Hi, we want to add a robot cleaner for public pools to our range. Customers are hotels, schools and council baths with pools up to 25 m long and 5 m deep, where one attendant drops it in at closing time. It has to clean the floor, climb the walls and scrub the waterline. On the floor it should do 15 m a minute or better, pull at least 15 m³ of water an hour and catch dirt down to 50 micron. We expect to sell 8,000 a year, made under contract. Aim for a works cost of €600 without the poolside unit and the long cable.

It runs off the poolside unit we already buy: 30 V DC, 250 W. The cable is our two-core floating one, 30 m long, 14 mm over its jacket, 9 mm over its core, 0.7 ohm there and back. At the robot that means 24 V and no more than 200 W. The cable mustn't wind itself up overnight. Everything electrical has to be IP68 at full depth, and the whole thing lives in chlorinated water and sun. Without cable it should stay under 13 kg and fit, handle up, in a 600 x 500 x 500 mm carton. People will haul it out still full of water, by the handle or by the cable whatever we tell them, so design for 255 N on either, and 200 N of water and dirt on whatever closes the filter. The attendant must get at the filter without tools.

The contract maker is a normal appliance firm: machining, presswork, plastics and rubber moulding, its own assembly hall, and the usual outside suppliers for castings, extrusions, textiles, springs, foam, motors, bearings and circuit boards. Tell me what you'd build and where it's weak.

**Design reasoning**

**What the wall and the wet lift ask**

Two cases rule this machine. On a wall it must cling, so it has to weigh almost nothing in water and something must press it on. Hauled out flooded, it hangs with 255 N on the handle or the cable. At 5 m the water also presses with 49 kPa on everything sealed.

**Standing on driven brushes**

If the brushes are the wheels, scrubbing and driving need one set of motors. Two 86 mm rollers lie 340 mm apart, each split in the middle, so that the left and right sides turn separately and the robot steers like a tank. A foam ring on each half grips wet tile.

A motor in each roller half would need four motors and four wet shaft seals. A gear train of the roller's 63 mm pitch diameter needs five idlers a side to span 340 mm. One toothed track a side does it with one motor, which suits the €600.

The track runs from a 14-tooth drive pulley to 18-tooth roller pulleys. At 80 rpm the rollers turn at 62 rpm, and 62 x π x 0.086 gives 16.8 m/min. Straight from pulley to rollers, the track would wrap the drive by only 44 degrees, less than two teeth. Two guide wheels press it down beside the pulley and make that 142 degrees, over five teeth. A road wheel holds the middle of the lower run about 1 mm off the floor, so an edge between the rollers meets moving track.

**Torque and the track's pull**

The worst start is beached and flooded: 255 N at a grip of 0.5 is 128 N, or 64 N a side. That is 64 x 0.043 x 14/18 = 2.1 N m at each drive pulley. The gearmotor gives 2.4 N m rated and 4 N m at its 2 A limit.

At rating the pull is 2.4 / 0.0245 = 98 N. The track is TPU over an endless polyester tape and is made slightly short. Stretched on, it holds about 55 N, so there is no tensioner to buy. Above 110 N the slack run goes loose; the 163 N of a stall may skip teeth, so the motors' limit has to come down to about 1.4 A, or 2.7 N m.

A pulley straight on the motor shaft would hang the track's 100 N or so 63 mm outside the gearbox and tilt the shaft in its seal. The pulley therefore runs in a bush of the side frame and on a plastic-race ball bearing on the side panel. An acetal Oldham piece passes only torque and takes 0.8 mm of offset each way.

Each 12 mm axle of 316 bar spans about 409 mm between panels. A flooded robot puts 64 N on each foam ring, 88 mm inside the panel. With no help from the centre support that is 5.6 N m, or 33 MPa, before the track's pull.

**A pump that also holds it on the wall**

18 m³/h against an estimated 0.25 m of head at 2,800 rpm is a specific speed near 560, far into axial territory. A centrifugal wheel would be out of its range, and a sideways outlet would not press the robot on. A three-blade impeller in a 70 mm tube blows out through the top. The jet leaves at 1.3 m/s, and 5 kg/s x 1.3 m/s is 6.5 N toward floor or wall.

**Trimming the weight in water**

Closed-cell foam fills the noses and the rollers, and two blown floats sit in the handle. The estimate is 2.5 N heavy when flooded, so hanging on a wall needs a grip of 2.5 / 6.5, about 0.4. More foam up high would raise the lift but tip the robot off the wall.

The floats also keep the handle up under water. Each handle pivot slides in a slot and latches 11 or 44 mm either side of the middle. Opposite ends skew the handle by 13.8 degrees for travel along the waterline.

**One dry box**

Three separate motor pods would need three housings and joints between them. One box of glass-filled PP holds all three motors and the board, with one lid gasket, three shaft seals and a sealed cable socket. The lid faces down and the water's pressure pushes it shut. Screws for motors and brackets end in blind bosses, so none pierces a wall.

**Filter round the box**

A plain bag under the box would have about 0.1 m² of felt. A saddle with a lobe on each side of the box has about 0.27 m² in the same shell. A grid screen keeps the felt off the box. Water enters by two 20 x 110 mm slots at about 1 m/s, and EPDM flaps keep the dirt in when the pump stops.

**A shell in three pieces**

The noses bulge to 160 mm from the middle while the skirt's mouth is at 120 mm, so a one-piece shell would trap its core. The hood is open at both sides, and a side frame laps 8 mm over each edge. Six screws a side hold it. Two of them sit in ties under the top, which take the cable's pull, and claws keep the edge in its lap against suction. The two frames differ only by the cable hole.

The lap has 0.2 mm of play. Along 0.7 m of seam that would let unfiltered water in through 140 mm² a side. A 4 x 1.5 mm strip of EPDM sponge sits on a step of the hood's edge, and the frame squeezes it to 1 mm.

**The handle at 255 N**

The grip is a ribbed channel 34 x 22 mm. Over 406 mm between arms, 255 x 406 / 4 is 25.9 N m, which gives 24 MPa and about 11 mm of bow in ASA. Its side walls run on through the float housings as spars to the arms.

**Cable and twist**

A sealed swivel with a slip ring sits in the cable. Swaged ferrules pull on hard shoulders and a 6804 bearing passes the pull on, so the grommets only seal. At the body a guard is locked by a fork. Inside, a loop of slack lets the plug be locked while the motor unit is still outside. Leads in the box allow the lid to lift 50 mm.

The tether drops 5.7 V at the 8.1 A peak and leaves 24.3 V.

**How the families are made**

At 8,000 a year the housings justify moulds, with draft, and slides where the shape needs them:
- ASA for the yellow shell and handle, for the sun; ABS for the covers and bottom lid; PP for the screen.
- Acetal for wheels, pulleys, latches and pivots, which run wet.
- TPE brush mats, a TPU guard, and tracks moulded over their tape.
- Handle floats are blown in HDPE, and nose floats are moulded foam.
- Roller tubes are sawn from PVC extrusion, bored and notched; roller foam and rings are sawn.
- Valves are die-cut EPDM. The bag is die-cut felt, sewn.
- Axles are turned, hoops bent, springs coiled, gearmotor brackets stamped.
- Swivel body and cap are moulded, with threads and seats turned afterwards; spindle and nut are turned from bar.

Motors, bearings, seals, slip ring, plugs and screws are bought.

**Assembly and service**

The motor unit is built and air-tested first. Sponge strips are stuck round both ends of the hood. Frames, with pivots and latches in, go on the hood, then the brushes. The motor unit and screen go in from below, and the outlet cover from above. Tracks, panels and handle follow. The bottom lid pushes shut on two ramped catches and opens by thumb. For a new track, two screws free the side panel and six the roller flanges behind it.

**Check against the brief**

- Floor speed 15 m/min: 16.8 by gearing; slip to be tested. On walls drag will slow it.
- Pool 25 m long, 5 m deep: from one end, 25 + 5 m uses up the 30 m cable, so the poolside unit must stand halfway along.
- Flow 15 m³/h: to be tested. Of 18, an estimated 16.4 or more passes a clean bag; the rest leaks in at the seams.
- 50 micron: not met while the bottom lid's seam leaks, and the felt is to be tested. It is made for it, but up to about 1.6 m³/h passes unfiltered; that is the estimate without the strips at the side frames. Before release, a soft seal must close the lid's seam too. Plain sponge under the skirt's edge, 1.1 m x 3 mm at 15 to 35 kPa, would push the lid down with 50 to 115 N, on top of the 200 N its catches must hold. So a softer section or stronger catches have to be worked out; what still leaks has to be measured, and the lid may push shut harder. The model doesn't have this seal yet.
- Walls and waterline: to be tested; the grip margin is thin. Each 0.1 L of lift lost, as foam is squeezed at 5 m or floats rise out at the waterline, adds 1 N; both losses are still to be worked out.
- 24 V, 200 W: not shown. 24.3 V x 8.1 A = 197 W, with the poolside unit at 243 of its 250 W, but 8.3 A would pass 200 W. Both margins are thin and rest on the motors' current limits, whose tolerance is to be tested; the lower track limit would cut the peak to about 6.9 A.
- IP68 at 5 m: to be tested. At the pump's 2,800 rpm a plain lip seal is good for about 20 kPa, not 49, so a pressure-rated one must replace it.
- Under 13 kg: met, 11 kg; about 11.5 with the swivel.
- Carton: met, 426 x 446 x 441 mm.
- 255 N on the handle: bridge 24 MPa and pivots 12 MPa by sums, where ASA yields near 45 and acetal near 65; arms, latches and frames to be tested.
- 255 N on the cable: to be tested; the seam may open 0.4 mm. At the body only an ear clamp grips the cable; its hold needs a sum.
- 200 N on the filter lid: to be tested; each catch engages only 2.8 mm.
- Cable twist: the swivel turns endlessly; its torque is to be tested.
- Filter without tools: met, by two thumb catches and four clips pinched by hand.
- Chlorine and sun: to be tested, above all the acetal and the nitrile seals in chlorinated water. The outlet cover, now ABS, should be ASA too.
- €600: not costed; parts, moulds and labour must be priced first. Shared side parts, two track motors and no tensioner serve it.

Other weak spots: the screen's sides stand free and may lean in behind a clogged bag; they need spacers against the motor box. With both pivots at the same end, a handle that falls in air lands on the brush; the model has nothing yet to prevent it. A stop on the side frame would stand about 25 mm out and meet the arm some 75 mm from its pivot, where a push on the grip is more than doubled. Its shape and strength have to be worked out.

design.py (build123d, millimetres) builds the pieces and their assembly, and ends with product, the parts list, where each made piece names the folder of its shop programs. Its other words: bodies: what moves as one, the first standing still; joins: how the copies of a body hold; joints: a tree, each at 0 in the pose drawn; after: joints that move first; holds_by: the pair that keeps a setting, or hand, or load; stops: copies that meet at the end of a range; loops: pins that close a linkage; couples: gears, screws, belts and cables; rolls: how it runs on the floor; springs: their two ends; cables: drawn only; order: each copy with the way it comes from, and how far; show: about six seconds of the product at work; along: threaded on before the wire is fixed; limbs: a latch, tab or flap that bends as part of its piece; posed: set so for the photo, and falls to its stop; yearly: how many are made in a year; spec: the ratings, loads, sizes and flows of such a product; turn: leaves its place by turning; drives: what moves each axis. Part 1 of 3:

FILE: design.py
"""Tracked robot cleaner for public pools: two track drives, four brush halves, an axial pump and a float handle."""
import math
from functools import cache

from build123d import *

# Side pieces are drawn as seen from their own side: x along the travel, y up from the floor, z out from the centre plane.
# Names that end in _H are heights above the floor; names that end in _Y are distances from the centre plane.

# Shell
WALL = 3.2
DRAFT = 0.6
TOP_H, SHOULDER_R, SLOPE = 276, 45, 58
NOSE_X, NOSE_H, NOSE_R = 118, 128, 42
SKIRT_X, SKIRT_H, TUCK_R = 120, 19, 8
SEAM_Y, LAP, LAP_PLAY = 128, 8, 0.2
STRIP_Y, STRIP_SEAT = 132, 0.8  # a sponge strip lies on a step of the hood's edge, under the lap
SIDE_Y, SIDE_R = 168, 26
HOOD_WALL = 2.8
BEAD_W, BEAD_T = 4, 2
SEAM_SCREWS = [(124.5, 24), (125, 62)]
LUG_T, LUG_DEPTH = 3, 13
TIE_X, TIE_Y, TIE_H, TIE_BOSS, TIE_RIB_L = (-24, 24), 131.5, 259, 7.2, 26  # the top of each side frame is screwed to the hood from below
TIE_W, TIE_T, TIE_END_Y, TIE_HOLE = 12, 2.2, 125, 3.8
CLAW_H, CLAW_T, CLAW_DEPTH, CLAW_PLAY, CLAW_LEAD = (194, 232), 2, 13, 0.05, 3
LEDGE_X, LEDGE_W, INNER_FLOAT_X, INNER_FLOAT_Y = 127, 13, 113, 155.5  # a foam float lies between two ledges in each nose
BOSS_TOP_H, BOSS_FOOT, BOSS_Y, BOSS_DRAFT, BOSS_R = 241, (141, 110), 191, 5, 7
ARCH_H, ARCH_END_R, FENDER_X, FENDER_Y, CHEEK_H = 161, 21, 163, 202, 80
PANEL_Y, PANEL_PIPS = 214, [(134, 88), (134, 40)]
BUMPER_X, BUMPER_W, BUMPER_T, END_BUMPER_X, END_BUMPER_W = 50, 9, 2, 150, 6
DRAIN_AT, DRAIN_D, DRAIN_SPOKES, DIAPHRAGM = (84, 46), 28, 6, (5.6, 34, 1)
SHOULDER_D, SQUEEZED = 5.4, 0.8  # the washer of a rubber valve is screwed down on a shoulder
CABLE_AT, GUARD_R, GUARD_Z = (46, 172), 14.5, (-45, 27)
CABLE_HOLE, PLUG_D, PLUG_L, GUARD_NECK, FORK_T = 24, 23, 15, 17, 2.5  # the plug passes through the hole
STRIKE_W, STRIKE_H, STRIKE_LEAD, RAMP = 32, 6.5, 5, 30
CRADLE_PLAY, CRADLE_X, CRADLE_WEB = 0.6, 152, (30, 56)

# Rollers and tracks
AXLE_X, AXLE_H, AXLE_D, AXLE_Y, AXLE_THREAD = 170, 43, 12, 207.5, 12
RUN = 0.3  # play of a moulded bore on its pin
TUBE_D, TUBE_WALL, TUBE_Y, TUBE_L = 56, 3, 5.5, 166
KEY_W, KEY_L, TUBE_SEAT, TUBE_SEAT_L = 6, 8, 50.5, 21
ROLLER_FLOAT_Y, ROLLER_FLOAT_L, ROLLER_FLOAT_D, ROLLER_FLOAT_BORE = 27, 123, 50.5, 22
FLANGE_SCREWS, FLANGE_SCREW_R, FLANGE_T, FLANGE_WELL = 3, 16.5, 1.8, 8
BRUSH_R, MAT_T, MAT_Y, MAT_L, FINS, FIN_T, BLADE_PITCH = 43, 2, 6, 157, 14, 1.6, 10.5
SLIT_W, SLIT_DEPTH = 1.2, 9
SEAM_GAP, TAB_NECK, TAB_HEAD, TAB_R, TAB_BLADES = 1, 5, (14, 2.5), 34, (1, 3, 5, 7, 10)
RING_Y, RING_W, RING_BORE, MAT_BORE = 105, 24, 57, 54  # both are stretched on
COLLAR_R, FLANGE_R, PLUG_R, DRIVE_FLANGE_R = 34, 32, 30, 26.5
SUPPORT_R, SUPPORT_T, SUPPORT_SCREWS = 36, 4, (-11, 11)
TRACK_Y, TRACK_W, BAND, TREAD, TOOTH, PITCH = 187, 24, 3, 5, 3, 11
TAPE_W, TAPE_T, NOSE_W = 20, 0.8, 0.8  # the track's tension member, and the noses of the mould that carry it
TRACK_PULL = 0.33  # the track is so much too small for each wheel, which stretches it by 0.4% and gives it 55 N of tension
RIM = TRACK_W / 2 + 0.5  # wheels have z = 0 in the middle of the track
WEB = 3
HUB_OUT = FENDER_Y - 0.3 - TRACK_Y
ROLLER_TEETH, DRIVE_TEETH, ROAD_TEETH = 18, 14, 24
DRIVE_H, ROAD_H = 120, 49.5
GUIDE_X, GUIDE_H, GUIDE_R = 58, 112.5, 22
PIN_D, PIN_BORE = 14, 8.4
ADAPTOR_Y, ADAPTOR_END_Y, DOG, OFFSET, END_FLOAT = 142, 164.6, (15.6, 9), 0.8, 0.75  # the drive may be OFFSET out of line each way
DRIVE_HUB_D, ADAPTOR_WALL = 25, 4.2
SEAT_D, SEAT_L = 34.92, 10

# Handle
PIVOT_X, PIVOT_H, HANDLE_LEAN, ARM_L = -11, 208, 3, 199
SLOT_L, SLOT_W, SLOT_RECESS = 110, 12, 2
NOTCH_W, NOTCH_H = 26, 220.5
OVAL_W, OVAL_T, HOUSING_Y, CAP_Y, HOUSING_END_Y, ARM_Y = 103, 61, 105, 203, 215, 223
CAP_WALL, ARM_WALL, HUB_D, NECK_W, ARM_EDGE = 2, 2.5, 24, 46, 4
GRIP_W, GRIP_T, GRIP_WALL, GRIP_RIBS, GRIP_RIB_T = 34, 22, 3.6, (68, 88), 1.7
SPAR_END_T = 12
ARM_SCREW_X, ARM_SCREW_DROP, ARM_LUG_T = 12.5, 39, 3.2
FLOAT_Y, FLOAT_END_Y, FLOAT_INSET, FLOAT_WALL, FLOAT_NECK = 56, 213, 2.7, 3, (16, 5.8)  # the wall bears 5 m of water
BUNG_R = 9
TRUNNION_D, TRUNNION_L, SLIDER_NECK, LATCH_PLACES = 12, 23, 16, (11, 44)
JOURNALS, JOURNAL_STEP_Y, JOURNAL_END_Y, HUB_Y, PIVOT_WASHER = (11.4, 7), 209.5, 218.6, 197.8, (3.7, 11, 0.8)
LATCH_Y, LATCH_T, LATCH_TRAVEL, LATCH_DROP, LATCH_POSTS = 173.5, 2.6, 4.5, 36, (22, 184)
POST_END_Y, TRUNNION_Y, LATCH_LUG = LATCH_Y - LATCH_T - 0.3, LATCH_Y + 0.3 + TRUNNION_D / 2, 3.4
LUG_HEIGHT, RAIL_X, RAIL_GAP = 7.5, 52, 0.7
CHAMBER_X, COVER_T, COVER_H, COVER_POSTS = 67.5, 2.5, (146, 221.5, 241.5), (37, 229)
COVER_SCREWS = [(side * x, h) for x, h in (LATCH_POSTS, COVER_POSTS) for side in (-1, 1)]
SPRING_D, SPRING_WIRE, SPRING_L, SPRING_FREE, LATCH_SEAT_H = 7, 0.6, 18, 26, 170

# Motor unit: a sealed box with a pump motor (shaft seal 8 x 19 x 7) between two gearmotors (shaft seals 10 x 19 x 7); no screw goes through its walls
BOX_W, BOX_L, BOX_WALL, BOX_TOP_H, BOX_H, BOX_FLANGE = 88, 264, 3, 179, 86, (114, 290, 4)
ROOF_H = BOX_TOP_H - BOX_WALL
BOX_LID_T, WELL_H, CORD, CORD_PATH, GROOVE = 3, 76, 3, (90.6, 266.6, 12), (3.9, 2.3)
BOX_SCREWS = [(x, y) for x in (-52, 52) for y in range(-116, 117, 58)] + [(x, y) for x in (-36, 36) for y in (-140, 140)]
POST_X, POST_Y, POST_L, POST_PLAY = 45, 160.3, 16, 1.5
POSTS = [(x, y) for x in (-POST_X, POST_X) for y in (-POST_Y, POST_Y)]
GEAR_Y, GEAR_SQUARE, GEAR_HOLES, GEAR_PILOT, SHAFT_D, SHAFT_FLATS, SHAFT_END_Y = 124, 60, 47, (16, 8.5), 10, 8, 161.5
BRACKET_T, BRACKET_W, BRACKET_H, BRACKET_LIP, BRACKET_SCREW = 1.5, 79, 164, 13.5, (34.5, 116)
BRACKET_SCREWS = [(x * BRACKET_SCREW[0], y * BRACKET_SCREW[1]) for y in (-1, 1) for x in (-1, 1)]
SEAL_D, SEAL_T, SEAL_Y = 19, 7, 133
PUMP_D, PUMP_L, PUMP_FLANGE_T, PUMP_HOLES, PUMP_PILOT, PUMP_SHAFT, PUMP_TIP, PUMP_FLAT = 72, 82, 4, 60, (22, 6), 8, 6, 5
PUMP_SEAL_H = ROOF_H + PUMP_PILOT[1] + 1
BOARD_W, BOARD_L, BOARD_R, BOARD_T, BOARD_AT, BOARD_HOLES, BOARD_H = 76, 82, 3, 1.6, -76, (66, 72), WELL_H + 3
SUPPLY_PLUG, PUMP_PLUG, LEFT_PLUG, RIGHT_PLUG = (30, -23), (30, 3), (-30, 7), (-30, -17)
SOCKET_AT, SOCKET_D, SOCKET_H, SOCKET_TOP_H, SOCKET_L, SOCKET_RING = 70, 20, 180.5, 191, 13, (2, 1.55)  # thread M20 x 1.5
SACHET, SACHET_AT, POCKET_L = (50, 24, 12), -58, 20
IMPELLER_H, IMPELLER_HUB, IMPELLER_R, BLADES, BLADE_SWEEP, BLADE_RISE, BLADE_T = 208, (14, 25), 34, 3, 100, 12, 2.4
OUTLET_D, OUTLET_BORE, OUTLET_SPIGOT, OUTLET_PLAY, OUTLET_T, VANES = 95, 82, 86.2, 1.2, 3, 12
DUCT_BORE, DUCT_WALL, DUCT_H, DUCT_FLANGE_H, OUTLET_SCREW_R, OUTLET_SCREWS = 70, 2.5, 206, 260, 41, 3
LEGS, LEG_R, LEG_T, LEG_H, LEG_SOCKET = 3, (36.6, 43), 4.2, BOX_TOP_H + 1.5, 7
OUTLET_SEAT_H = DUCT_FLANGE_H + DUCT_WALL + 2.4
HOOD_TOP_H = TOP_H - WALL - LAP_PLAY

# Filter
SCREEN_X, SCREEN_H, SCREEN_TOP_H, SCREEN_Y, SCREEN_WALL, MESH = 61, 60, 196, 148.5, 2.5, (12, 17)
LID_X, LID_T, LID_RIM, LID_RIM_H, LID_WALL = 119.5, 2.5, (204, 316, 3), 36, 2.2
BAG_CORD, BAG_CORD_H = 3, 23
CLIP_X, CLIP_Y, CLIP_L, CLIP_T, CLIP_TOP, CLIP_LEG, CLIP_BARB = 106.2, 85, 80, 2.6, 29, 2, 0.7
LID_H = SKIRT_H - LID_T
INTAKE, INTAKE_AT, FLAP, FLAP_ROOT_X, FLAP_SCREWS = (20, 110), (60, -60), (38, 120, 1.5), 41, (-45, 0, 45)
FLAP_EDGE, FLAP_HOLE = 6, 5.6
CATCH_Y, CATCH_TRAVEL, CATCH_SEAT_Y, CATCH_W, CATCH_T, TONGUE_W, TUNNEL_H = 142, 5, 116, 26, 2.8, 16, 8.5
GUIDE_SCREW_Y, GUIDE_SCREW_H, FINGER_POCKET, FINGER_POCKET_Y = 154.3, LID_H - CATCH_T - 0.3, (36, 22, 16), 89
HOOP_X, HOOP_Y, HOOP_D, HOOP_R = 84, 135, 3, 25
BAG_T, BAG_H, BAG_TOP_H, BAG_X, BAG_BITE = 1, 19.5, 190, 65, 0.25

SWIVEL_AT, SWIVEL_HEADING = (861, 505), -26
SWIVEL_D, SWIVEL_CAP_D, SWIVEL_NOSE_D, SWIVEL_NUT_D, FLUTES = 42, 44, 32, 25, 8
SWIVEL_STEPS, NUT_Z = (28, 126, 141, 161), 144
BALL_AT, BALL_D = (1165, 408), 60
CORE_D, TAIL_D, JACKET_D = 9, 10.5, 14
CAP_THREAD, NUT_THREAD, FINE, NUT_TAPPED = 40, 16, 1.5, 11  # threads M40 x 1.5 and M16 x 1.5
CAP_THREAD_Z, CAP_RING, CAP_GROOVE, CAP_MOUTH = (17.5, 25), 1.5, 37.9, 40.3  # O-ring 37 x 1.5
SWIVEL_WALL, GROMMET_D, GROMMET_T, GLAND_T, FERRULE_D, FERRULE_L = 3, 14.5, 6, 5, 14, 18  # each grommet is squeezed to GLAND_T
SWIVEL_SEAT, SWIVEL_BEARING, SWIVEL_SEAL, SLIP_RING_D, SLIP_RING_Z = 116, (20, 32, 7), (20, 28, 4), 26.5, (88, 113)  # bearing 6804
SPINDLE_D, SPINDLE_BORE, SPINDLE_COLLAR, SPINDLE_FLATS, SPINDLE_RELIEF, SPINDLE_Z = 20, 11, 23, 17, (13.8, 2.4), (113.5, 153.5)

ARCH_R = (AXLE_X ** 2 + (ARCH_H - AXLE_H) ** 2 - ARCH_END_R ** 2) / (2 * (ARCH_H - AXLE_H - ARCH_END_R))
TUCK_X = NOSE_X - NOSE_H + NOSE_R * math.sqrt(2)
HOOD_INSET = WALL + LAP_PLAY + HOOD_WALL
WALL_Y = SIDE_Y - WALL
SLOT_BACK_Y = BOSS_Y - SLOT_RECESS - 3
CUT = Mode.SUBTRACT


def tan(degrees):
    return math.tan(math.radians(degrees))


def polar(r, degrees):
    return r * math.cos(math.radians(degrees)), r * math.sin(math.radians(degrees))


def rect(w, h, r=0, at=(0, 0)):
    return [(at[0] + sx * w / 2, at[1] + sy * h / 2, r) for sx, sy in ((1, -1), (1, 1), (-1, 1), (-1, -1))]


def oval(w, h, at=(0, 0)):
    return rect(w, h, min(w, h) / 2, at)


def both(half):
    """A symmetric outline from its right half."""
    return half + [(-p[0], *p[1:]) for p in half[::-1] if p[0]]


def outline(points, inset=0, z=0):
    """A closed wire through corners (x, y) or (x, y, radius), moved inward by inset."""
    spots = [Vector(p[0], p[1], z) for p in points]
    sense = math.copysign(1, sum(a.cross(b).Z for a, b in zip(spots, spots[1:] + spots[:1])))
    corners = []
    for k, p in enumerate(spots):
        u, v = (p - spots[k - 1]).normalized(), (spots[(k + 1) % len(spots)] - p).normalized()
        turn = math.atan2(u.cross(v).Z, u.dot(v))
        p = p + Vector(0, 0, sense).cross(u + v) * (inset / (1 + u.dot(v)))
        r = points[k][2] if len(points[k]) > 2 else 0
        r = max(r - inset * math.copysign(1, turn * sense), 0.2) if r else 0
        reach = r * math.tan(abs(turn) / 2)
        corners.append((p - u * reach, p + (v - u).normalized() * (r / math.cos(turn / 2) - r) if r else None, p + v * reach))
    edges = []
    for (a, middle, b), (c, _, _) in zip(corners, corners[1:] + corners[:1]):
        edges += [Edge.make_three_point_arc(a, middle, b)] if middle else []
        edges += [Edge.make_line(b, c)] if (c - b).length > 1e-4 else []
    return Wire(edges)


def prism(points, z0, z1, draft=0, inset=0):
    """An outline extruded from z0 to z1, narrowing on the way by its draft."""
    if not draft:
        return Solid.extrude(Face(outline(points, inset, z0)), (0, 0, z1 - z0))
    return Solid.make_loft([outline(points, inset, z0), outline(points, inset + abs(z1 - z0) * tan(draft), z1)], ruled=True)


def peg(d, z0, z1, draft=0, at=(0, 0)):
    """A round pin or hole from z0 to z1, narrowing on the way by its draft."""
    base, length = Plane((*at, z0), x_dir=(1, 0, 0), z_dir=(0, 0, z1 - z0)), abs(z1 - z0)
    return Solid.make_cone(d / 2, d / 2 - length * tan(draft), length, base) if draft else Solid.make_cylinder(d / 2, length, base)


def sleeve(d, bore, z0, z1, draft=DRAFT, at=(0, 0)):
    """A ring wall that stands on z0 and thins toward z1."""
    return peg(d, z0, z1, draft, at) - peg(bore, z0, z1, -draft, at)


def turned(points):
    """A section of corners (radius, z) revolved about z."""
    return Solid.revolve(Plane.XZ * Face(outline(points)), 360, Axis.Z)


def span(x0, x1, y0, y1, r=0):
    return rect(abs(x1 - x0), abs(y1 - y0), r, ((x0 + x1) / 2, (y0 + y1) / 2))


def eased(solid, z, radius):
    """The solid with the edges of its face at z rounded."""
    return solid.fillet(radius, [e for e in solid.edges() if all(abs((e @ t).Z - z) < 1e-3 for t in (0, 0.5, 1))])


def flatted(d, flat, z0, z1, draft=0):
    """A shaft or bore with one flat."""
    return peg(d, z0, z1, draft) & prism(span(-d, flat - d / 2, -d, d), z0, z1, draft)


def double_d(d, across, z0, z1, draft=0):
    """A shaft or bore with two flats."""
    return peg(d, z0, z1, draft) & prism(rect(across, 2 * d), z0, z1, draft)


UPRIGHT = Rot(-90, 0, 0)  # turns z into the height of a side piece
CROSSWISE = Rot(90, 0, 0)  # stands a side piece upright, its z toward -y
LENGTHWISE = Rot(0, 90, 0)  # turns z into x


# ---------------------------------------------------------------- shell

def slope_x(h, inset=0):
    """Where the hood's sloping face is at a height."""
    nx, nh = polar(1, 90 - SLOPE)
    return NOSE_X + (NOSE_R - inset - nh * (h - NOSE_H)) / nx


def ledge_roots(inset):
    """Where the ledges stand under the slope and on the tuck of a nose, each with the angle of that face's normal."""
    return [((LEDGE_X, NOSE_H + (slope_x(NOSE_H, inset) - LEDGE_X) * tan(SLOPE)), 90 - SLOPE), ((LEDGE_X, LEDGE_X - TUCK_X + inset * math.sqrt(2)), -45)]


def hood_profile(skirt=True):
    """Flat top, sloping faces, a round nose that tucks in over each brush, and the skirt of the filter cavity."""
    tip = (slope_x(0) - TUCK_X) / (1 + 1 / tan(SLOPE))
    foot = [(SKIRT_X, 0), (SKIRT_X, SKIRT_X - TUCK_X, TUCK_R)] if skirt else [(TUCK_X, 0, NOSE_R)]
    return both(foot + [(tip + TUCK_X, tip, NOSE_R), (slope_x(TOP_H), TOP_H, SHOULDER_R)])


def arch(inset, z0, z1, draft):
    """The round of the fender, ARCH_R less inset at z0."""
    return peg(2 * (ARCH_R - inset), z0, z1, draft, (0, ARCH_H - ARCH_R)).rotate(Axis((0, ARCH_H - ARCH_R, 0), (0, 0, 1)), -90)


def outlet_spots():
    return [polar(OUTLET_SCREW_R, 360 * k / OUTLET_SCREWS) for k in range(OUTLET_SCREWS)]


@cache
def make_shell():
    outer, end = WALL + LAP_PLAY, SEAM_Y + LAP
    with BuildPart() as shell:
        add(prism(hood_profile(), 0, SEAM_Y, inset=outer))
        add(prism(hood_profile(), SEAM_Y, STRIP_Y, DRAFT, outer))
        add(prism(hood_profile(), STRIP_Y, end, DRAFT, outer + STRIP_SEAT + (STRIP_Y - SEAM_Y) * tan(DRAFT)))
        for side in (1, -1):
            for x, h in SEAM_SCREWS:
                lug = span(side * (SKIRT_X - 5), side * (x + 3.7), h - 3.7, h + 3.7)
                add(prism([(*p[:2], 3.4 * (abs(p[0]) > x)) for p in lug], SEAM_Y, SEAM_Y - LUG_DEPTH))
                add([peg(d, SEAM_Y, SEAM_Y - LUG_DEPTH + 2, at=(side * spot, h)) for d, spot in ((2.8, x), (3, x - 5))], mode=CUT)
        add(prism(hood_profile(), end, 0, DRAFT, outer + HOOD_WALL), mode=CUT)
        for (root, angle), beyond in zip(ledge_roots(HOOD_INSET), (3.8, -3.8)):
            ledge = Pos(*root) * Rot(0, 0, angle) * prism(span(-LEDGE_W, HOOD_WALL - 0.8, 0, beyond), 0, SEAM_Y - 24, DRAFT)
            add([ledge, ledge.mirror(Plane.YZ)])
        # ribbed bosses for the ties of the side frame; they lie under its lap
        for x in TIE_X:
            with Locations(Pos(x, 0, TIE_Y) * UPRIGHT):
                add(peg(TIE_BOSS, TIE_H, HOOD_TOP_H - 1, -DRAFT))
                add(Solid.make_loft([outline(span(-0.7, 0.7, 0, TIE_BOSS / 2 + 1), 0, TIE_H + 1), outline(span(-0.9, 0.9, 0, TIE_RIB_L), 0, HOOD_TOP_H - 2)], True))
                add([peg(2.95, TIE_H, TIE_H + 11.5, DRAFT), peg(3.9, TIE_H, TIE_H + 0.8, 35)], mode=CUT)
        add(prism(span(-200, 200, -10, SKIRT_H), -1, end + 1), mode=CUT)
        mirror(about=Plane.XY)
        # the outlet cover has play in its hole, so that it follows the impeller's tube until it is screwed down
        add(UPRIGHT * peg(OUTLET_SPIGOT + 2 * OUTLET_PLAY, HOOD_TOP_H - 6, TOP_H, -1), mode=CUT)
        add([UPRIGHT * peg(8.4 + 2 * OUTLET_PLAY, HOOD_TOP_H - 6, TOP_H, -1, at) for at in outlet_spots()], mode=CUT)
        add([Pos(0, AXLE_H + h) * LENGTHWISE * peg(3.8, -SKIRT_X, SKIRT_X) for h in SUPPORT_SCREWS], mode=CUT)
    return shell.part


def make_seam_seal():
    """A strip of sponge round one end of the hood, as the side frame squeezes it."""
    end, inset = SEAM_Y + LAP, WALL + 0.02 + (STRIP_Y - SEAM_Y) * tan(DRAFT)
    with BuildPart() as seal:
        add(prism(hood_profile(), STRIP_Y, end, DRAFT, inset))
        add(prism(hood_profile(), STRIP_Y, end, DRAFT, inset + LAP_PLAY + STRIP_SEAT + 0.08), mode=CUT)
        add(prism(span(-200, 200, -10, SKIRT_H), STRIP_Y - 1, end + 1), mode=CUT)
    return seal.part


def boss_profile():
    x, h = BOSS_FOOT
    return both([(x + 20 / tan(SLOPE), h - 20), (x - (BOSS_TOP_H - h) / tan(SLOPE), BOSS_TOP_H, 18)])


def boss(inset):
    """The raised boss that carries the handle, or the room in it."""
    return eased(prism(boss_profile(), SIDE_Y - 12, BOSS_Y - inset, BOSS_DRAFT, inset), BOSS_Y - inset, BOSS_R - inset)


def latch_notch():
    return prism(rect(NOTCH_W, 30, 1.5, (0, NOTCH_H + 15)), SIDE_Y + 0.5, BOSS_Y + 1, -DRAFT, 0.2)


def under_skirt():
    return prism(span(-200, 200, -50, SKIRT_H), SEAM_Y, FENDER_Y, -DRAFT)


def strike_ramp():
    return Plane.YZ * prism([(STRIKE_H, WALL_Y), (STRIKE_H + STRIKE_LEAD, WALL_Y), (STRIKE_H, WALL_Y + STRIKE_LEAD * tan(RAMP))], -STRIKE_W, STRIKE_W)


def wheel_pins():
    return [(-GUIDE_X, GUIDE_H), (GUIDE_X, GUIDE_H), (0, ROAD_H)]


def frame_bowl(inset):
    """The end of the hood, or the room in it: rounded above the fender, square below it."""
    z0, z1 = SEAM_Y, SIDE_Y - inset
    under = arch(inset - (FENDER_Y - z0) * tan(DRAFT), z0, FENDER_Y, DRAFT)
    round_end = eased(prism(hood_profile(False), z0, z1, DRAFT, inset), z1, SIDE_R - inset)
    return (round_end - under) + (prism(hood_profile(), z0, z1, DRAFT, inset) & under)


@cache
def side_frame():
    swell = (FENDER_Y - WALL_Y) * tan(DRAFT)
    with BuildPart() as frame:
        add(frame_bowl(0))
        # bead along the seam
        add(eased(prism(hood_profile(False), SEAM_Y, SEAM_Y + BEAD_W, DRAFT, -BEAD_T), SEAM_Y + BEAD_W, 1.5) & prism(span(-200, 200, CHEEK_H, 300), SEAM_Y, SIDE_Y))
        add(boss(0) & prism(span(-148, 148, 101, TOP_H), SIDE_Y - 13, BOSS_Y + 1))
        # fender over the track, with a cheek beside each brush
        add(arch(-swell, WALL_Y, FENDER_Y, DRAFT) & prism(span(-FENDER_X, FENDER_X, CHEEK_H, TOP_H), WALL_Y, FENDER_Y, DRAFT))
        add(arch(WALL, SIDE_Y, FENDER_Y + 1, -DRAFT), mode=CUT)
        add(frame_bowl(WALL), mode=CUT)
        add(boss(WALL) - arch(0, SIDE_Y - 13, BOSS_Y, -DRAFT), mode=CUT)
        # cradles that hold the brushes by their collars against the track's pull while the side panel is off
        seat, axis = 2 * (COLLAR_R + CRADLE_PLAY), (AXLE_X, AXLE_H)
        cradle = peg(seat + 8, WALL_Y, SIDE_Y, at=axis) + prism(span(SKIRT_X - 2, CRADLE_X, *CRADLE_WEB), WALL_Y, SIDE_Y) - peg(seat, WALL_Y, SIDE_Y, at=axis)
        cradle &= prism(span(0, CRADLE_X, 0, CHEEK_H), WALL_Y, SIDE_Y)
        add([cradle, cradle.mirror(Plane.YZ)])
        add(under_skirt(), mode=CUT)
        # slot for the handle's pivot in its sunk border, and the notch for the latch
        add(prism(oval(SLOT_L + 16, SLOT_W + 12, (0, PIVOT_H)), BOSS_Y - WALL + 0.5, SLOT_BACK_Y, 5))
        add(prism(oval(SLOT_L + 14, SLOT_W + 11, (0, PIVOT_H)), BOSS_Y, BOSS_Y - SLOT_RECESS, 45), mode=CUT)
        add(prism(oval(SLOT_L, SLOT_W, (0, PIVOT_H)), SLOT_BACK_Y, BOSS_Y), mode=CUT)
        add(latch_notch(), mode=CUT)
        # spring pocket, and posts for the latch and its cover
        inside = BOSS_Y - WALL
        add(prism(both([(6.4, LATCH_SEAT_H - 2.2), (6.4, LATCH_SEAT_H + 17), (4.2, LATCH_SEAT_H + 17), (4.2, LATCH_SEAT_H)]), inside, LATCH_Y + 0.2, DRAFT))
        add(prism(span(-0.9, 0.9, LATCH_SEAT_H - 1, LATCH_SEAT_H + 17), inside, LATCH_Y + 9, DRAFT))
        for at in COVER_SCREWS:
            add([peg(7.2, inside, POST_END_Y, DRAFT, at), prism(rect(14, 1.8, 0, at), inside, LATCH_Y + 0.2, DRAFT)])
            add(peg(2.95, POST_END_Y, inside - 3, DRAFT, at), mode=CUT)
        # walls that close the latch's chamber at both sides
        add([prism(span(x - 1.2, x + 1.2, COVER_H[0] + 2.5, TOP_H), inside + 1, WALL_Y, DRAFT) & boss(WALL / 2) for x in (-CHAMBER_X, CHAMBER_X)])
        # wheel pins, the bush of the drive, and stiffening ribs
        for at in wheel_pins():
            add(peg(PIN_D, SIDE_Y, FENDER_Y - 0.1, DRAFT, at))
            add([peg(PIN_BORE, FENDER_Y, SIDE_Y, DRAFT, at), peg(PIN_BORE + 1.6, FENDER_Y, FENDER_Y - 1.4, 30, at)], mode=CUT)
        add(peg(DRIVE_HUB_D + 6, SIDE_Y, TRACK_Y - RIM - WEB - 0.3, 1, (0, DRIVE_H)))
        add(peg(DRIVE_HUB_D + RUN, WALL_Y, TRACK_Y, -DRAFT, (0, DRIVE_H)), mode=CUT)
        add([prism(span(x - 1, x + 1, SKIRT_H + 3, top), SIDE_Y, SIDE_Y + 3, 2) for x, top in ((-108, 126), (-36, 150), (36, 150), (108, 126))])
        # drain opening with a screw boss for its diaphragm
        drain = sleeve(DRAIN_D, 10, WALL_Y, SIDE_Y, 1) - [Rot(0, 0, 360 * k / DRAIN_SPOKES) * prism(span(0, DRAIN_D, -1.2, 1.2), WALL_Y, SIDE_Y, -1) for k in range(DRAIN_SPOKES)]
        add(Pos(*DRAIN_AT) * drain, mode=CUT)
        top = SIDE_Y + SQUEEZED * DIAPHRAGM[2]
        add([peg(7, WALL_Y, WALL_Y - 5.4, DRAFT, DRAIN_AT), peg(SHOULDER_D, SIDE_Y, top, at=DRAIN_AT)])
        add(peg(2.9, top, WALL_Y - 5.4, DRAFT, DRAIN_AT), mode=CUT)
        # posts for the motor unit
        foot = BOX_H + BOX_FLANGE[2]
        for x in (-POST_X, POST_X):
            add(prism(span(x - 4.2, x + 4.2, foot, foot + POST_L, 1), WALL_Y, POST_Y - 4.2, DRAFT))
            add(Pos(x, 0, POST_Y) * UPRIGHT * peg(3.3, foot - 1, foot + POST_L - 2), mode=CUT)
        # strike for the lid's catch, whose ramp and flanks also centre the lid, and lugs for the hood
        knee, lead = STRIKE_H + STRIKE_LEAD, STRIKE_LEAD * tan(RAMP)
        add(prism(both([(STRIKE_W / 2 - lead, STRIKE_H, 1), (STRIKE_W / 2, knee), (STRIKE_W / 2, SKIRT_H + 2)]), WALL_Y, SIDE_Y))
        add(strike_ramp(), mode=CUT)
        add(prism(span(-TONGUE_W / 2 - 0.5, TONGUE_W / 2 + 0.5, LID_H - CATCH_T - 0.25, LID_H + 0.3), WALL_Y, SIDE_Y), mode=CUT)
        for side in (1, -1):
            for x, h in SEAM_SCREWS:
                lug = span(side * (SKIRT_X - 2), side * (x + 4), h - 4.5, h + 4.5)
                add(prism([(*p[:2], 4 * (abs(p[0]) > x)) for p in lug], SEAM_Y, SEAM_Y + LUG_T))
                add(peg(3.8, SEAM_Y, SEAM_Y + LUG_T, at=(side * x, h)), mode=CUT)
        # ties reach under the hood's bosses and take the cable's pull; their webs stop on the hood's edge against the pump's suction
        edge, bowl = SEAM_Y + LAP, frame_bowl(WALL / 2)
        for x in TIE_X:
            tie = span(x - TIE_W / 2, x + TIE_W / 2, TIE_H - TIE_T, TIE_H)
            add([prism(tie, edge, WALL_Y, -DRAFT), prism(tie, edge, TIE_END_Y + 1, DRAFT), prism(tie, TIE_END_Y + 1, TIE_END_Y, 25, (edge - TIE_END_Y - 1) * tan(DRAFT))])
            add(prism(span(x - 1, x + 1, TIE_H - 1, TOP_H), WALL_Y, edge, DRAFT) & bowl)
            add(Pos(x, 0, TIE_Y) * UPRIGHT * peg(TIE_HOLE, TIE_H - TIE_T - 1, TIE_H + 1), mode=CUT)
        # claws reach behind the hood's edge on both slopes, and keep it in the lap against the pump's suction
        grip, floor = -HOOD_INSET - CLAW_PLAY, edge + 0.3
        knee = grip - (floor - SEAM_Y - CLAW_LEAD) * tan(DRAFT)
        notch = [(0, SEAM_Y), (0, floor), (grip, floor, 0.3), (knee, SEAM_Y + CLAW_LEAD), (knee - CLAW_LEAD * tan(RAMP), SEAM_Y)]
        claw = prism(span(-CLAW_DEPTH, 0, -CLAW_T / 2, CLAW_T / 2), WALL_Y, SEAM_Y, DRAFT) - Plane.XZ * prism(notch, -CLAW_T, CLAW_T)
        claws = [Pos(slope_x(h), h) * Rot(0, 0, 90 - SLOPE) * claw & bowl for h in CLAW_H]
        add(claws + [c.mirror(Plane.YZ) for c in claws])
    return frame.part


def make_side_frame():
    return side_frame()


def make_cable_side_frame():
    with BuildPart() as frame:
        add(side_frame())
        add(peg(CABLE_HOLE, BOSS_Y - WALL, BOSS_Y, -1, (-CABLE_AT[0], CABLE_AT[1])), mode=CUT)
    return frame.part


def panel_outline(inset, z):
    """An arch that runs out into a round end about each axle."""
    way = Vector(AXLE_X, AXLE_H - ARCH_H + ARCH_R).normalized()
    r = ARCH_END_R - inset
    (xa, ha), xb, hb = (AXLE_X + r * way.X, AXLE_H + r * way.Y), AXLE_X + r, AXLE_H - r
    ends = [Edge.make_three_point_arc((s * xa, ha, z), (s * xb, AXLE_H, z), (s * AXLE_X, hb, z)) for s in (1, -1)]
    return Wire([Edge.make_three_point_arc((-xa, ha, z), (0, ARCH_H - inset, z), (xa, ha, z)), ends[0], Edge.make_line((AXLE_X, hb, z), (-AXLE_X, hb, z)), ends[1]])


def make_side_panel():
    inside, lean = PANEL_Y - WALL, (PANEL_Y - FENDER_Y) * tan(2)
    foot, top, drive = PANEL_Y - 2.5, PANEL_Y + BUMPER_T, (0, DRIVE_H)
    with BuildPart() as panel:
        add(eased(Solid.make_loft([panel_outline(0, FENDER_Y), panel_outline(lean, PANEL_Y)], True), PANEL_Y, 2.5))
        add(Solid.make_loft([panel_outline(WALL - 0.4, FENDER_Y), panel_outline(WALL, inside)], True), mode=CUT)
        # bumper strips along the crown and round both ends
        strip = arch(lean + 0.1, foot, top, 5) - arch(BUMPER_W, foot, top, -10)
        add(strip & prism(span(-BUMPER_X, BUMPER_X, AXLE_H, TOP_H), foot, top, 10))
        rim = Solid.make_loft([panel_outline(lean + 0.1, foot), panel_outline(lean + 0.5, top)], True) - Solid.make_loft(
            [panel_outline(END_BUMPER_W, foot), panel_outline(END_BUMPER_W - 0.8, top)], True)
        for side in (1, -1):
            at = (side * AXLE_X, AXLE_H)
            add(rim & prism(span(side * END_BUMPER_X, side * 200, 0, TOP_H), foot, top, 10))
            add(peg(AXLE_D + 6.4, inside, FENDER_Y, DRAFT, at))
            add([peg(AXLE_D + 0.2, FENDER_Y, AXLE_Y, DRAFT, at), peg(5.5, AXLE_Y, PANEL_Y, at=at), peg(12.5, PANEL_Y, AXLE_Y + 2.5, 14, at)], mode=CUT)
            add(Pos(*at) * peg(AXLE_D + 2.5, FENDER_Y, FENDER_Y + 1.2, 45), mode=CUT)
            add([eased(peg(6, PANEL_Y, PANEL_Y + 1.5, 30, (side * x, h)), PANEL_Y + 1.5, 1.5) for x, h in PANEL_PIPS])
            add(prism(span(side * 100 - 0.9, side * 100 + 0.9, AXLE_H - ARCH_END_R + 2, 135), inside, FENDER_Y + 2, 1))
        # pointed spigots that enter the wheel pins first, with thrust rings and ribs to the pin of the drive bearing
        for at in wheel_pins():
            with Locations(at):
                add(turned([(2.1, inside), (PIN_BORE / 2 - 0.04, inside), (PIN_BORE / 2 - 0.25, FENDER_Y - 11), (2.9, FENDER_Y - 14), (2.3, FENDER_Y - 14)]))
                add(sleeve(20.5, 16.5, inside, FENDER_Y))
                toward = math.degrees(math.atan2(drive[1] - at[1], drive[0] - at[0]))
                add(Rot(0, 0, toward) * prism(span(3, math.dist(at, drive) - 7.5, -0.95, 0.95), inside, FENDER_Y + 0.5, DRAFT))
        add(prism(span(-0.95, 0.95, DRIVE_H + 7.5, ARCH_H - 2), inside, FENDER_Y + 0.5, DRAFT))
        with Locations(drive):
            add(turned([(6.2, inside), (8.7, inside), (8.5, TRACK_Y + RIM - 3), (8.5, TRACK_Y + RIM - 6), (8.45, TRACK_Y + RIM - 8), (7.4, TRACK_Y + RIM - 10),
                        (6.45, TRACK_Y + RIM - 10)]))
            with PolarLocations(0, 4, 45):
                add(prism(span(7.5, 11, -0.9, 0.9), inside, TRACK_Y + RIM, DRAFT))
    return panel.part


def make_outlet_cover():
    top, foot = HOOD_TOP_H + OUTLET_T, DUCT_FLANGE_H + DUCT_WALL
    with BuildPart() as cover:
        add(turned([(OUTLET_BORE / 2, top), (OUTLET_D / 2 - 0.3, top, 2), (OUTLET_D / 2, HOOD_TOP_H), (OUTLET_SPIGOT / 2, HOOD_TOP_H),
                    (OUTLET_SPIGOT / 2 - 0.2, foot + 0.5), (OUTLET_BORE / 2 + 0.2, foot + 0.5)]))
        # the vanes stop the swirl, and with the ring they keep fingers out
        with PolarLocations(0, VANES, 180 / VANES):
            add(prism(span(8, OUTLET_BORE / 2 + 1, -0.9, 0.9), top, foot + 1.5, 1))
        add([sleeve(61, 57.6, top, top - 6, 1), peg(19, top, foot + 1.5, 1)])
        add(peg(15, foot, top - 2.2, 1), mode=CUT)
        # wells for its screws, and two notches that bleed the air out of the hood
        add([peg(8.6, top, foot, DRAFT, at) for at in outlet_spots()])
        add([peg(6.2, top, OUTLET_SEAT_H, DRAFT, at) for at in outlet_spots()] + [peg(3.3, foot, OUTLET_SEAT_H, at=at) for at in outlet_spots()], mode=CUT)
        with PolarLocations(0, 2, 90):
            add(prism(span(OUTLET_BORE / 2 - 2, OUTLET_D / 2, -2.5, 2.5), foot, HOOD_TOP_H - HOOD_WALL, 1), mode=CUT)
    return cover.part


# ---------------------------------------------------------------- handle

def make_handle_bridge():
    top, section = OVAL_T / 2, oval(OVAL_W, OVAL_T)
    grip = both([(GRIP_W / 2 + 0.3, top - GRIP_T), (GRIP_W / 2 - 0.3, top, 3)])
    channel = both([(GRIP_W / 2 - GRIP_WALL, top - GRIP_T), (GRIP_W / 2 - GRIP_WALL - 0.8, top - GRIP_WALL, 1)])
    with BuildPart() as bridge:
        add(prism(section, HOUSING_Y, HOUSING_END_Y))
        add(prism(section, HOUSING_END_Y, HOUSING_Y, 0.52, 1.5), mode=CUT)
        add(prism(grip, 0, HOUSING_Y))
        add(prism(channel, 0, HOUSING_Y), mode=CUT)
        # small ribs on the grip's sides, which guide the floats
        add([Pos(x, 0, z) * UPRIGHT * prism(rect(2 * GRIP_RIB_T, 2.6), top - GRIP_T, top - 1.5, DRAFT) for x in (-GRIP_W / 2 - 0.2, GRIP_W / 2 + 0.2) for z in GRIP_RIBS])
        # the grip's walls run on through the housing as two spars, and hand the load to the arm's cap; a rib under the grip stops the float
        root = [(GRIP_W / 2 + 0.3, top - GRIP_T), (GRIP_W / 2 - 0.2, top - 1), (GRIP_W / 2 - GRIP_WALL - 0.9, top - 1), (GRIP_W / 2 - GRIP_WALL, top - GRIP_T)]
        tip = span(GRIP_W / 2 - 3.2, GRIP_W / 2 - 1, top - SPAR_END_T, top - 1)
        spar = Solid.make_loft([outline(root, 0, HOUSING_Y), outline(tip, 0, HOUSING_END_Y)], True)
        add([spar, spar.mirror(Plane.YZ)])
        add([Pos(0, 0, z) * UPRIGHT * prism(rect(GRIP_W - 3, 2), top - 2, top - depth, DRAFT) for z, depth in ((18, 14), (FLOAT_Y - 1, GRIP_T + 4), (HOUSING_Y - 1, GRIP_T))])
        # lug for the screws of the arm
        add(Pos(0, 0, CAP_Y - ARM_LUG_T / 2) * UPRIGHT * prism(rect(2 * ARM_SCREW_X + 10, ARM_LUG_T), 1 - top, -ARM_SCREW_DROP - 4.5, DRAFT))
        add([peg(3.8, CAP_Y - ARM_LUG_T, CAP_Y, at=(x, -ARM_SCREW_DROP)) for x in (-ARM_SCREW_X, ARM_SCREW_X)], mode=CUT)
        mirror(about=Plane.XY)
        add(UPRIGHT * prism(rect(2.4, 2 * HOUSING_Y - 2), top - 2, top - GRIP_T, DRAFT))
    return bridge.part


def make_handle_arm():
    face, parting, cap = ARM_Y - ARM_WALL, ARM_Y - ARM_EDGE, oval(OVAL_W, OVAL_T, (0, ARM_L))
    neck = ARM_L - OVAL_T / 2 - CAP_WALL
    stem = both([(HUB_D / 2 - 0.7, -HUB_D / 2, HUB_D / 2 - 0.2), (NECK_W / 2 - 0.5, neck - 3, 9), (NECK_W / 2 + 11, neck + 10)])
    back = Plane.YZ * prism([(HUB_D / 2, CAP_Y - 20), (neck, CAP_Y - 20), (neck, CAP_Y), (HUB_D / 2, CAP_Y + 9), (-HUB_D, CAP_Y + 9), (-HUB_D, CAP_Y - 19)], -OVAL_W, OVAL_W)
    with BuildPart() as arm:
        add([eased(prism(stem, parting, ARM_Y, 2), ARM_Y, 1.5), prism(stem, parting, CAP_Y, DRAFT)])
        add(prism(stem, CAP_Y, face, DRAFT, ARM_WALL), mode=CUT)
        # ribs and two ring bosses on the inner side
        add([prism(span(x - 0.8, x + 0.8, start, neck + 3), face, CAP_Y, DRAFT) for x, start in ((-6, 8), (0, 9), (6, 8))])
        for x in (-6, 6):
            add(peg(7.4, face, CAP_Y, DRAFT, (x, 80)))
            add(peg(4.4, face, CAP_Y, -DRAFT, (x, 80)), mode=CUT)
        add(back, mode=CUT)
        # bosses for the screws of the bridge
        for x in (-ARM_SCREW_X, ARM_SCREW_X):
            add(peg(7.2, face, CAP_Y, DRAFT, (x, ARM_L - ARM_SCREW_DROP)))
            add(peg(2.95, CAP_Y, face, DRAFT, (x, ARM_L - ARM_SCREW_DROP)), mode=CUT)
        # end cap of the float housing
        add([eased(prism(cap, parting, ARM_Y, 2, -CAP_WALL - 0.3), ARM_Y, ARM_EDGE - 0.2), prism(cap, parting, CAP_Y, DRAFT, -CAP_WALL - 0.3)])
        add([prism(cap, CAP_Y, HOUSING_END_Y, DRAFT, -0.28), prism(cap, HOUSING_END_Y, face, 10, 1)], mode=CUT)
        # hub; it stands off the shell, as it slides 5 mm inward on its journal when the handle is set diagonally
        add(peg(HUB_D - 0.6, face, HUB_Y + 2.5, DRAFT))
        add(peg(HUB_D - 5, HUB_Y, face, DRAFT), mode=CUT)
        add(peg(16, face, HUB_Y, DRAFT))
        with PolarLocations(0, 4, 45):
            add(prism(span(7, 10.2, -0.8, 0.8), face, HUB_Y + 3, DRAFT))
        add([peg(JOURNALS[0] + 0.3, HUB_Y, JOURNAL_END_Y - 3, DRAFT), peg(JOURNALS[0] + 1.3, HUB_Y, HUB_Y + 0.6, 45), peg(JOURNALS[1] + 1.2, HUB_Y, ARM_Y),
             peg(PIVOT_WASHER[1] + 0.9, ARM_Y, JOURNAL_END_Y - 0.2, 2)], mode=CUT)
    return arm.part


def float_body(inset):
    length, crown = FLOAT_END_Y - FLOAT_Y, 500
    ends = [Pos(0, 0, z) * LENGTHWISE * peg(2 * (crown - inset), -OVAL_W, OVAL_W).rotate(Axis.Z, 90) for z in (FLOAT_Y + crown, FLOAT_END_Y - crown)]
    body = prism(oval(OVAL_W, OVAL_T), FLOAT_Y - 1, FLOAT_END_Y + 1, inset=FLOAT_INSET + inset) & ends[0] & ends[1]
    body = body.fillet(6 - inset, [e for e in body.edges() if e.bounding_box().size.Z < length / 2])
    half, floor = GRIP_W / 2 + GRIP_RIB_T + 0.4 + inset, OVAL_T / 2 - 0.6 - inset
    groove = Solid.make_loft([outline(both([(half, floor - depth, 1.5 + inset), (half + 0.8, OVAL_T)]), 0, z)
                              for z, depth in ((0, GRIP_T), (HOUSING_Y, GRIP_T), (HOUSING_END_Y, SPAR_END_T))], True)
    r, root, mouth = FLOAT_NECK[0] / 2 - inset, FLOAT_END_Y - inset - 0.3, FLOAT_END_Y + FLOAT_NECK[1] + inset
    return body - groove + turned([(0, root - 3), (r + 6, root - 3), (r + 6, root), (r, root, 1 + inset), (r, mouth), (0, mouth)])


def make_handle_float():
    with BuildPart() as body:
        add(float_body(0))
        add(float_body(FLOAT_WALL), mode=CUT)
    return body.part


def make_float_bung():
    bore = FLOAT_NECK[0] / 2 - FLOAT_WALL
    with BuildPart() as bung:
        add(turned([(0, -5), (bore - 0.5, -5), (bore - 0.03, -4.4), (bore + 0.02, 0), (BUNG_R, 0), (BUNG_R - 0.1, 1.6), (bore - 1.5, 1.6), (bore - 1.7, -3.4), (0, -3.4)]))
    return bung.part


def make_handle_pivot():
    """An upright trunnion rolls between the latch and the wall, so that both journals can turn into one line when the pivots are set apart.
    The thick journal carries the arm; the tip runs clear of it and only holds the washer."""
    back, (journal, tip) = TRUNNION_Y - TRUNNION_D / 2, (d / 2 for d in JOURNALS)
    with BuildPart() as pivot:
        add(Pos(0, 0, TRUNNION_Y) * UPRIGHT * peg(TRUNNION_D, -TRUNNION_L / 2, TRUNNION_L / 2))
        add(prism(oval(SLIDER_NECK, SLOT_W - 0.15), TRUNNION_Y, BOSS_Y + 0.2, DRAFT))
        add(turned([(0, BOSS_Y), (journal, BOSS_Y), (journal - 0.2, JOURNAL_STEP_Y, 0.6), (tip + 0.1, JOURNAL_STEP_Y, 0.8), (tip, JOURNAL_END_Y), (0, JOURNAL_END_Y)]))
        add([prism(oval(6.4, TRUNNION_L - 6), back, TRUNNION_Y + 2.8, 1), peg(6, back, HUB_Y - 1, 1), peg(2.95, JOURNAL_END_Y, HUB_Y + 1.6, DRAFT)], mode=CUT)
    return pivot.part


def make_handle_latch():
    """Its origin is on the line of the slot. Lugs hold the pivot in one of four places until the button is pushed down."""
    post_x, post_h = LATCH_POSTS[0], LATCH_POSTS[1] - PIVOT_H
    button = (NOTCH_H - PIVOT_H + LATCH_TRAVEL, BOSS_TOP_H - PIVOT_H - 6)
    half, seat = NOTCH_W / 2 - 0.6, LATCH_SEAT_H + SPRING_L - PIVOT_H
    clear, foot = TRUNNION_D / 2 + 0.3, -TRUNNION_L / 2
    with BuildPart() as latch:
        add(prism(both([(31, -LATCH_DROP, 3), (31, -16, 2), (58, -16, 3), (58, 16, 3), (half, 16, 1), (half, button[1], 1.5)]), 0, -LATCH_T))
        add(eased(prism(span(-half, half, *button, 1.5), 0, BOSS_Y - LATCH_Y - 0.5, DRAFT), BOSS_Y - LATCH_Y - 0.5, 1))
        add(prism(span(-half, half, *button, 3), -LATCH_T, BOSS_Y - LATCH_Y - 3, 1, 2.3), mode=CUT)
        lugs = [(s * a, s * (a + LATCH_LUG)) for s in (1, -1) for place in LATCH_PLACES for a in (place - clear - LATCH_LUG, place + clear)]
        add([prism(span(a, b, foot - 4, foot + 3), 0, LUG_HEIGHT, DRAFT) for a, b in lugs])
        # a rail under the trunnion ties the lugs together, so that they bear a pull along the slot
        add(prism(span(-RAIL_X, RAIL_X, foot - RAIL_GAP - LATCH_T, foot - RAIL_GAP), 0, LUG_HEIGHT, DRAFT))
        add(prism(span(-3.8, 3.8, seat, seat + 2.4), 0, 8.8, DRAFT))
        add([prism(oval(7.7, 8 + LATCH_TRAVEL, (x, post_h + LATCH_TRAVEL / 2 + 0.45)), -LATCH_T, 0) for x in (-post_x, post_x)], mode=CUT)
    return latch.part

def make_latch_cover():
    """It keeps the latch on its posts, and keeps the pump from drawing unfiltered water through the slot."""
    low, knee, high = COVER_H
    back, x = WALL_Y - COVER_T, CHAMBER_X + 3.5
    hole = (-CABLE_AT[0], CABLE_AT[1])
    with BuildPart() as cover:
        add(prism(both([(x, low, 3), (x, knee, 8), (x - (high - knee) / tan(SLOPE), high, 8)]), WALL_Y, back))
        add([prism(span(at - 0.9, at + 0.9, low + 3, high - 3), back, back - 5, 1) for at in (-31, 0, 31)] + [prism(rect(116, 1.8, 0, (0, h)), back, back - 5, 1)
            for h in (194, 222)])
        add([peg(12, WALL_Y, POST_END_Y, 2, at) for at in COVER_SCREWS])
        add([peg(7.8, back, POST_END_Y - 2.4, 1.5, at) for at in COVER_SCREWS] + [peg(3.8, back, POST_END_Y, at=at) for at in COVER_SCREWS], mode=CUT)
        # ribs that back the latch where a pivot leans on it, and a collar that hands the cable's pull to the wall
        add([prism(rect(1.8, 28, 0, (side * at, PIVOT_H + 2)), WALL_Y, POST_END_Y, 1) for at in LATCH_PLACES for side in (1, -1)])
        add(peg(CABLE_HOLE + 4.2, WALL_Y, BOSS_Y - WALL - 0.1, DRAFT, hole))
        add(peg(CABLE_HOLE, back, BOSS_Y, -DRAFT, hole), mode=CUT)
    return cover.part


def make_spring():
    with BuildPart() as spring:
        add(sleeve(SPRING_D, SPRING_D - 2 * SPRING_WIRE, 0, SPRING_L, 0))
    return spring.part


# ---------------------------------------------------------------- rollers and tracks

def pitch_radius(teeth):
    return teeth * PITCH / (2 * math.pi)


@cache
def track_runs():
    """The pitch line, clockwise from the top of the drive pulley: (centre, signed radius, first angle, last angle) at each wheel."""
    guide = TRACK_PULL - (GUIDE_R + TREAD + BAND / 2)
    drive, roller, road = (pitch_radius(teeth) - TRACK_PULL for teeth in (DRIVE_TEETH, ROLLER_TEETH, ROAD_TEETH))
    wheels = [((0, DRIVE_H), drive), ((GUIDE_X, GUIDE_H), guide), ((AXLE_X, AXLE_H), roller), ((0, ROAD_H), road), ((-AXLE_X, AXLE_H), roller), ((-GUIDE_X, GUIDE_H), guide)]
    normals = [math.degrees(math.atan2(b[1] - a[1], b[0] - a[0]) + math.acos((ra - rb) / math.dist(a, b))) for (a, ra), (b, rb) in zip(wheels, wheels[1:] + wheels[:1])]
    way = lambda r: math.copysign(1, r)
    return [(c, r, normals[k - 1], normals[k - 1] - way(r) * (way(r) * (normals[k - 1] - normals[k]) % 360)) for k, (c, r) in enumerate(wheels)]


def track_line(out=0):
    """The track's outline, out from its pitch line."""
    arcs = [[Vector(*c) + Vector(*polar(r + out, a)) for a in (a0, (a0 + a1) / 2, a1)] for c, r, a0, a1 in track_runs()]
    return Wire([e for a, b in zip(arcs, arcs[1:] + arcs[:1]) for e in (Edge.make_three_point_arc(*a), Edge.make_line(a[2], b[0]))])


@cache
def track_teeth(shift=0):
    """Place and outward angle of each tooth, or of the spot a part of a pitch further on; every second tooth has a tread bar."""
    runs, legs = track_runs(), []
    for (c, r, a0, a1), (d, s, _, _) in zip(runs, runs[1:] + runs[:1]):
        p, q = Vector(*c) + Vector(*polar(r, a1)), Vector(*d) + Vector(*polar(s, a1))
        legs += [(abs(r * math.radians(a1 - a0)), lambda t, c=c, r=r, a0=a0, a1=a1: (Vector(*c) + Vector(*polar(r, a0 + t * (a1 - a0))), a0 + t * (a1 - a0))),
                 ((q - p).length, lambda t, p=p, q=q, a1=a1: (p + (q - p) * t, a1))]
    length = sum(leg for leg, _ in legs)
    count, teeth = 2 * round(length / PITCH / 2), []
    for k in range(count):
        s = (legs[0][0] / 2 + (k + shift) * length / count) % length
        for leg, place in legs:
            if s <= leg:
                teeth.append(place(s / leg))
                break
            s -= leg
    return teeth


def meshed(k):
    """The angle at which wheel k of the track has a gap on one of its teeth."""
    c, r, a0, a1 = track_runs()[k]
    middle = Vector(*c) + Vector(*polar(r, (a0 + a1) / 2))
    tooth = min((p for p, _ in track_teeth()), key=lambda p: (p - middle).length) - Vector(*c)
    return round(math.degrees(math.atan2(tooth.Y, tooth.X)), 1)


def make_track_tape():
    with BuildPart() as tape:
        with BuildSketch():
            add(Face(track_line(TAPE_T / 2), [track_line(-TAPE_T / 2)]))
        extrude(amount=TAPE_W / 2, both=True, dir=(0, 0, 1))
    return tape.part


def track_with_tape():
    tooth = [(-BAND / 2 - TOOTH, -1.4), (-BAND / 2 + 0.4, -2.6), (-BAND / 2 + 0.4, 2.6), (-BAND / 2 - TOOTH, 1.4)]
    bar = [(BAND / 2 - 0.5, -3.2), (BAND / 2 + TREAD, -2.2, 0.8), (BAND / 2 + TREAD, 2.2, 0.8), (BAND / 2 - 0.5, 3.2)]
    nose = span(-BAND, 0.02 - TAPE_T / 2, -NOSE_W / 2, NOSE_W / 2)
    places = [Location(p, (0, 0, a)) for p, a in track_teeth()]
    with BuildPart() as track:
        with BuildSketch():
            add(Face(track_line(BAND / 2), [track_line(-BAND / 2)]))
            add([at * Face(outline(tooth)) for at in places] + [at * Face(outline(bar)) for at in places[::2]])
            add([Location(p, (0, 0, a)) * Face(outline(nose)) for p, a in track_teeth(0.5)], mode=CUT)
        extrude(amount=TRACK_W / 2, both=True, dir=(0, 0, 1))
    return track.part


def make_track():
    with BuildPart() as track:
        add(track_with_tape())
        add(make_track_tape(), mode=CUT)
    return track.part


def toothed_rim(teeth, bore):
    """A rim for the track, with a gap on +x."""
    r = pitch_radius(teeth) - BAND / 2
    gap = prism([(r - TOOTH - 0.3, -1.75), (r + 1, -3.4), (r + 1, 3.4), (r - TOOTH - 0.3, 1.75)], -RIM, RIM, -DRAFT)
    return peg(2 * r, -RIM, RIM, DRAFT) - peg(bore, -RIM, RIM, -DRAFT) - [Rot(0, 0, 360 * k / teeth) * gap for k in range(teeth)]


def spokes(count, r0, r1, z0, z1, t=1.8, draft=DRAFT):
    return [Rot(0, 0, 360 * (k + 0.5) / count) * prism(span(r0, r1, -t / 2, t / 2), z0, z1, draft) for k in range(count)]


ROLLER_BORE = 2 * pitch_radius(ROLLER_TEETH) - BAND - 2 * TOOTH - 5
SPIGOT_D = TUBE_SEAT + 0.08
ROLLER_HUB_R = AXLE_D / 2 + 3


def flange_spots():
    return [polar(FLANGE_SCREW_R, 360 * k / FLANGE_SCREWS) for k in range(FLANGE_SCREWS)]


def tube_key(z, way):
    return prism(span(SPIGOT_D / 2 - 1, TUBE_D / 2 - 0.3, 0.1 - KEY_W / 2, KEY_W / 2 - 0.1), z, z + way * (KEY_L - KEY_W / 2), DRAFT)


def make_roller_pulley():
    """A key in the tube's notch carries the torque; the side panel and the centre support keep pulley and plug in the tube."""
    back, spigot, collar = -RIM - WEB, 20, MAT_Y + MAT_L + 1 - TRACK_Y
    with BuildPart() as pulley:
        add(turned([(0, -RIM), (COLLAR_R, -RIM), (COLLAR_R - 0.2, collar), (COLLAR_R - 2.6, collar), (COLLAR_R - 2.8, back), (SPIGOT_D / 2, back),
                    (SPIGOT_D / 2, back - 2.8), (SPIGOT_D / 2 - 0.17, back - spigot + 1), (SPIGOT_D / 2 - 0.8, back - spigot),
                    (SPIGOT_D / 2 - 2.3, back - spigot), (SPIGOT_D / 2 - 2.6, back), (ROLLER_HUB_R, back), (ROLLER_HUB_R - 0.2, back - 14), (0, back - 14)]))
        add([toothed_rim(ROLLER_TEETH, ROLLER_BORE), peg(2 * ROLLER_HUB_R, -RIM, HUB_OUT, DRAFT)])
        add(spokes(6, ROLLER_HUB_R - 1, ROLLER_BORE / 2 + 1, -RIM, RIM - 7))
        add(tube_key(back, -1))
        add([peg(6.3, -RIM, RIM - FLANGE_WELL, DRAFT, at) for at in flange_spots()])
        add([peg(2.4, RIM - FLANGE_WELL, -4.5, DRAFT, at) for at in flange_spots()] + [peg(3.2, back, -6.5, 1, at) for at in flange_spots()], mode=CUT)
        add([peg(AXLE_D + RUN, -RIM, end, -DRAFT) for end in (back - 14, HUB_OUT)] + [peg(AXLE_D + 1.5, back - 14, back - 13.4, 45)], mode=CUT)
    return pulley.part


def make_pulley_flange():
    """A spigot centres it in the pulley, and three screws in wells hold it against the track."""
    seat, top, foot = ROLLER_BORE / 2 + 0.1, RIM + FLANGE_T, RIM - FLANGE_WELL
    with BuildPart() as flange:
        add(turned([(ROLLER_HUB_R + 1, RIM), (seat - 1.6, RIM), (seat - 1.5, RIM - 5), (seat - 0.6, RIM - 5), (seat - 0.05, RIM - 4.2), (seat, RIM),
                    (FLANGE_R, RIM), (FLANGE_R - 0.1, top, 0.8), (ROLLER_HUB_R + 1, top)]))
        add([peg(9.6, RIM, foot, 1, at) for at in flange_spots()])
        add([peg(d, top, z, draft, at) for at in flange_spots() for d, z, draft in ((6.4, foot + FLANGE_T, 1), (3.3, foot, 0))], mode=CUT)
    return flange.part


def make_roller_plug():
    with BuildPart() as plug:
        add(turned([(AXLE_D / 2 + RUN / 2 + 0.5, -2.5), (PLUG_R, -2.5), (PLUG_R, 0), (SPIGOT_D / 2, 0), (SPIGOT_D / 2, 2.5), (SPIGOT_D / 2 - 0.18, 13),
                    (SPIGOT_D / 2 - 0.8, 14), (SPIGOT_D / 2 - 2.3, 14), (SPIGOT_D / 2 - 2.5, 0),
                    (ROLLER_HUB_R - 0.2, 0), (ROLLER_HUB_R - 0.4, 18), (AXLE_D / 2 + RUN / 2 + 0.19, 18), (AXLE_D / 2 + RUN / 2, 0), (AXLE_D / 2 + RUN / 2, -2)]))
        add(spokes(6, ROLLER_HUB_R - 1, SPIGOT_D / 2 - 1.5, 0, 9, 1.6) + [tube_key(0, 1)])
        # holes that let the air out of the roller, and the water again
        with PolarLocations(18.5, 6):
            add(peg(6, -2.5, 0), mode=CUT)
    return plug.part


def make_roller_tube():
    with BuildPart() as tube:
        add(sleeve(TUBE_D, TUBE_D - 2 * TUBE_WALL, 0, TUBE_L, 0))
        for end, way in ((0, 1), (TUBE_L, -1)):
            add([peg(TUBE_SEAT, end, end + way * TUBE_SEAT_L), peg(TUBE_SEAT + 1, end, end + way * 0.5, 45)], mode=CUT)
        with BuildSketch(Plane.YZ):
            with Locations((0, 0), (0, TUBE_L)):
                SlotOverall(2 * KEY_L, KEY_W, rotation=90)
        extrude(amount=TUBE_D, mode=CUT)
    return tube.part
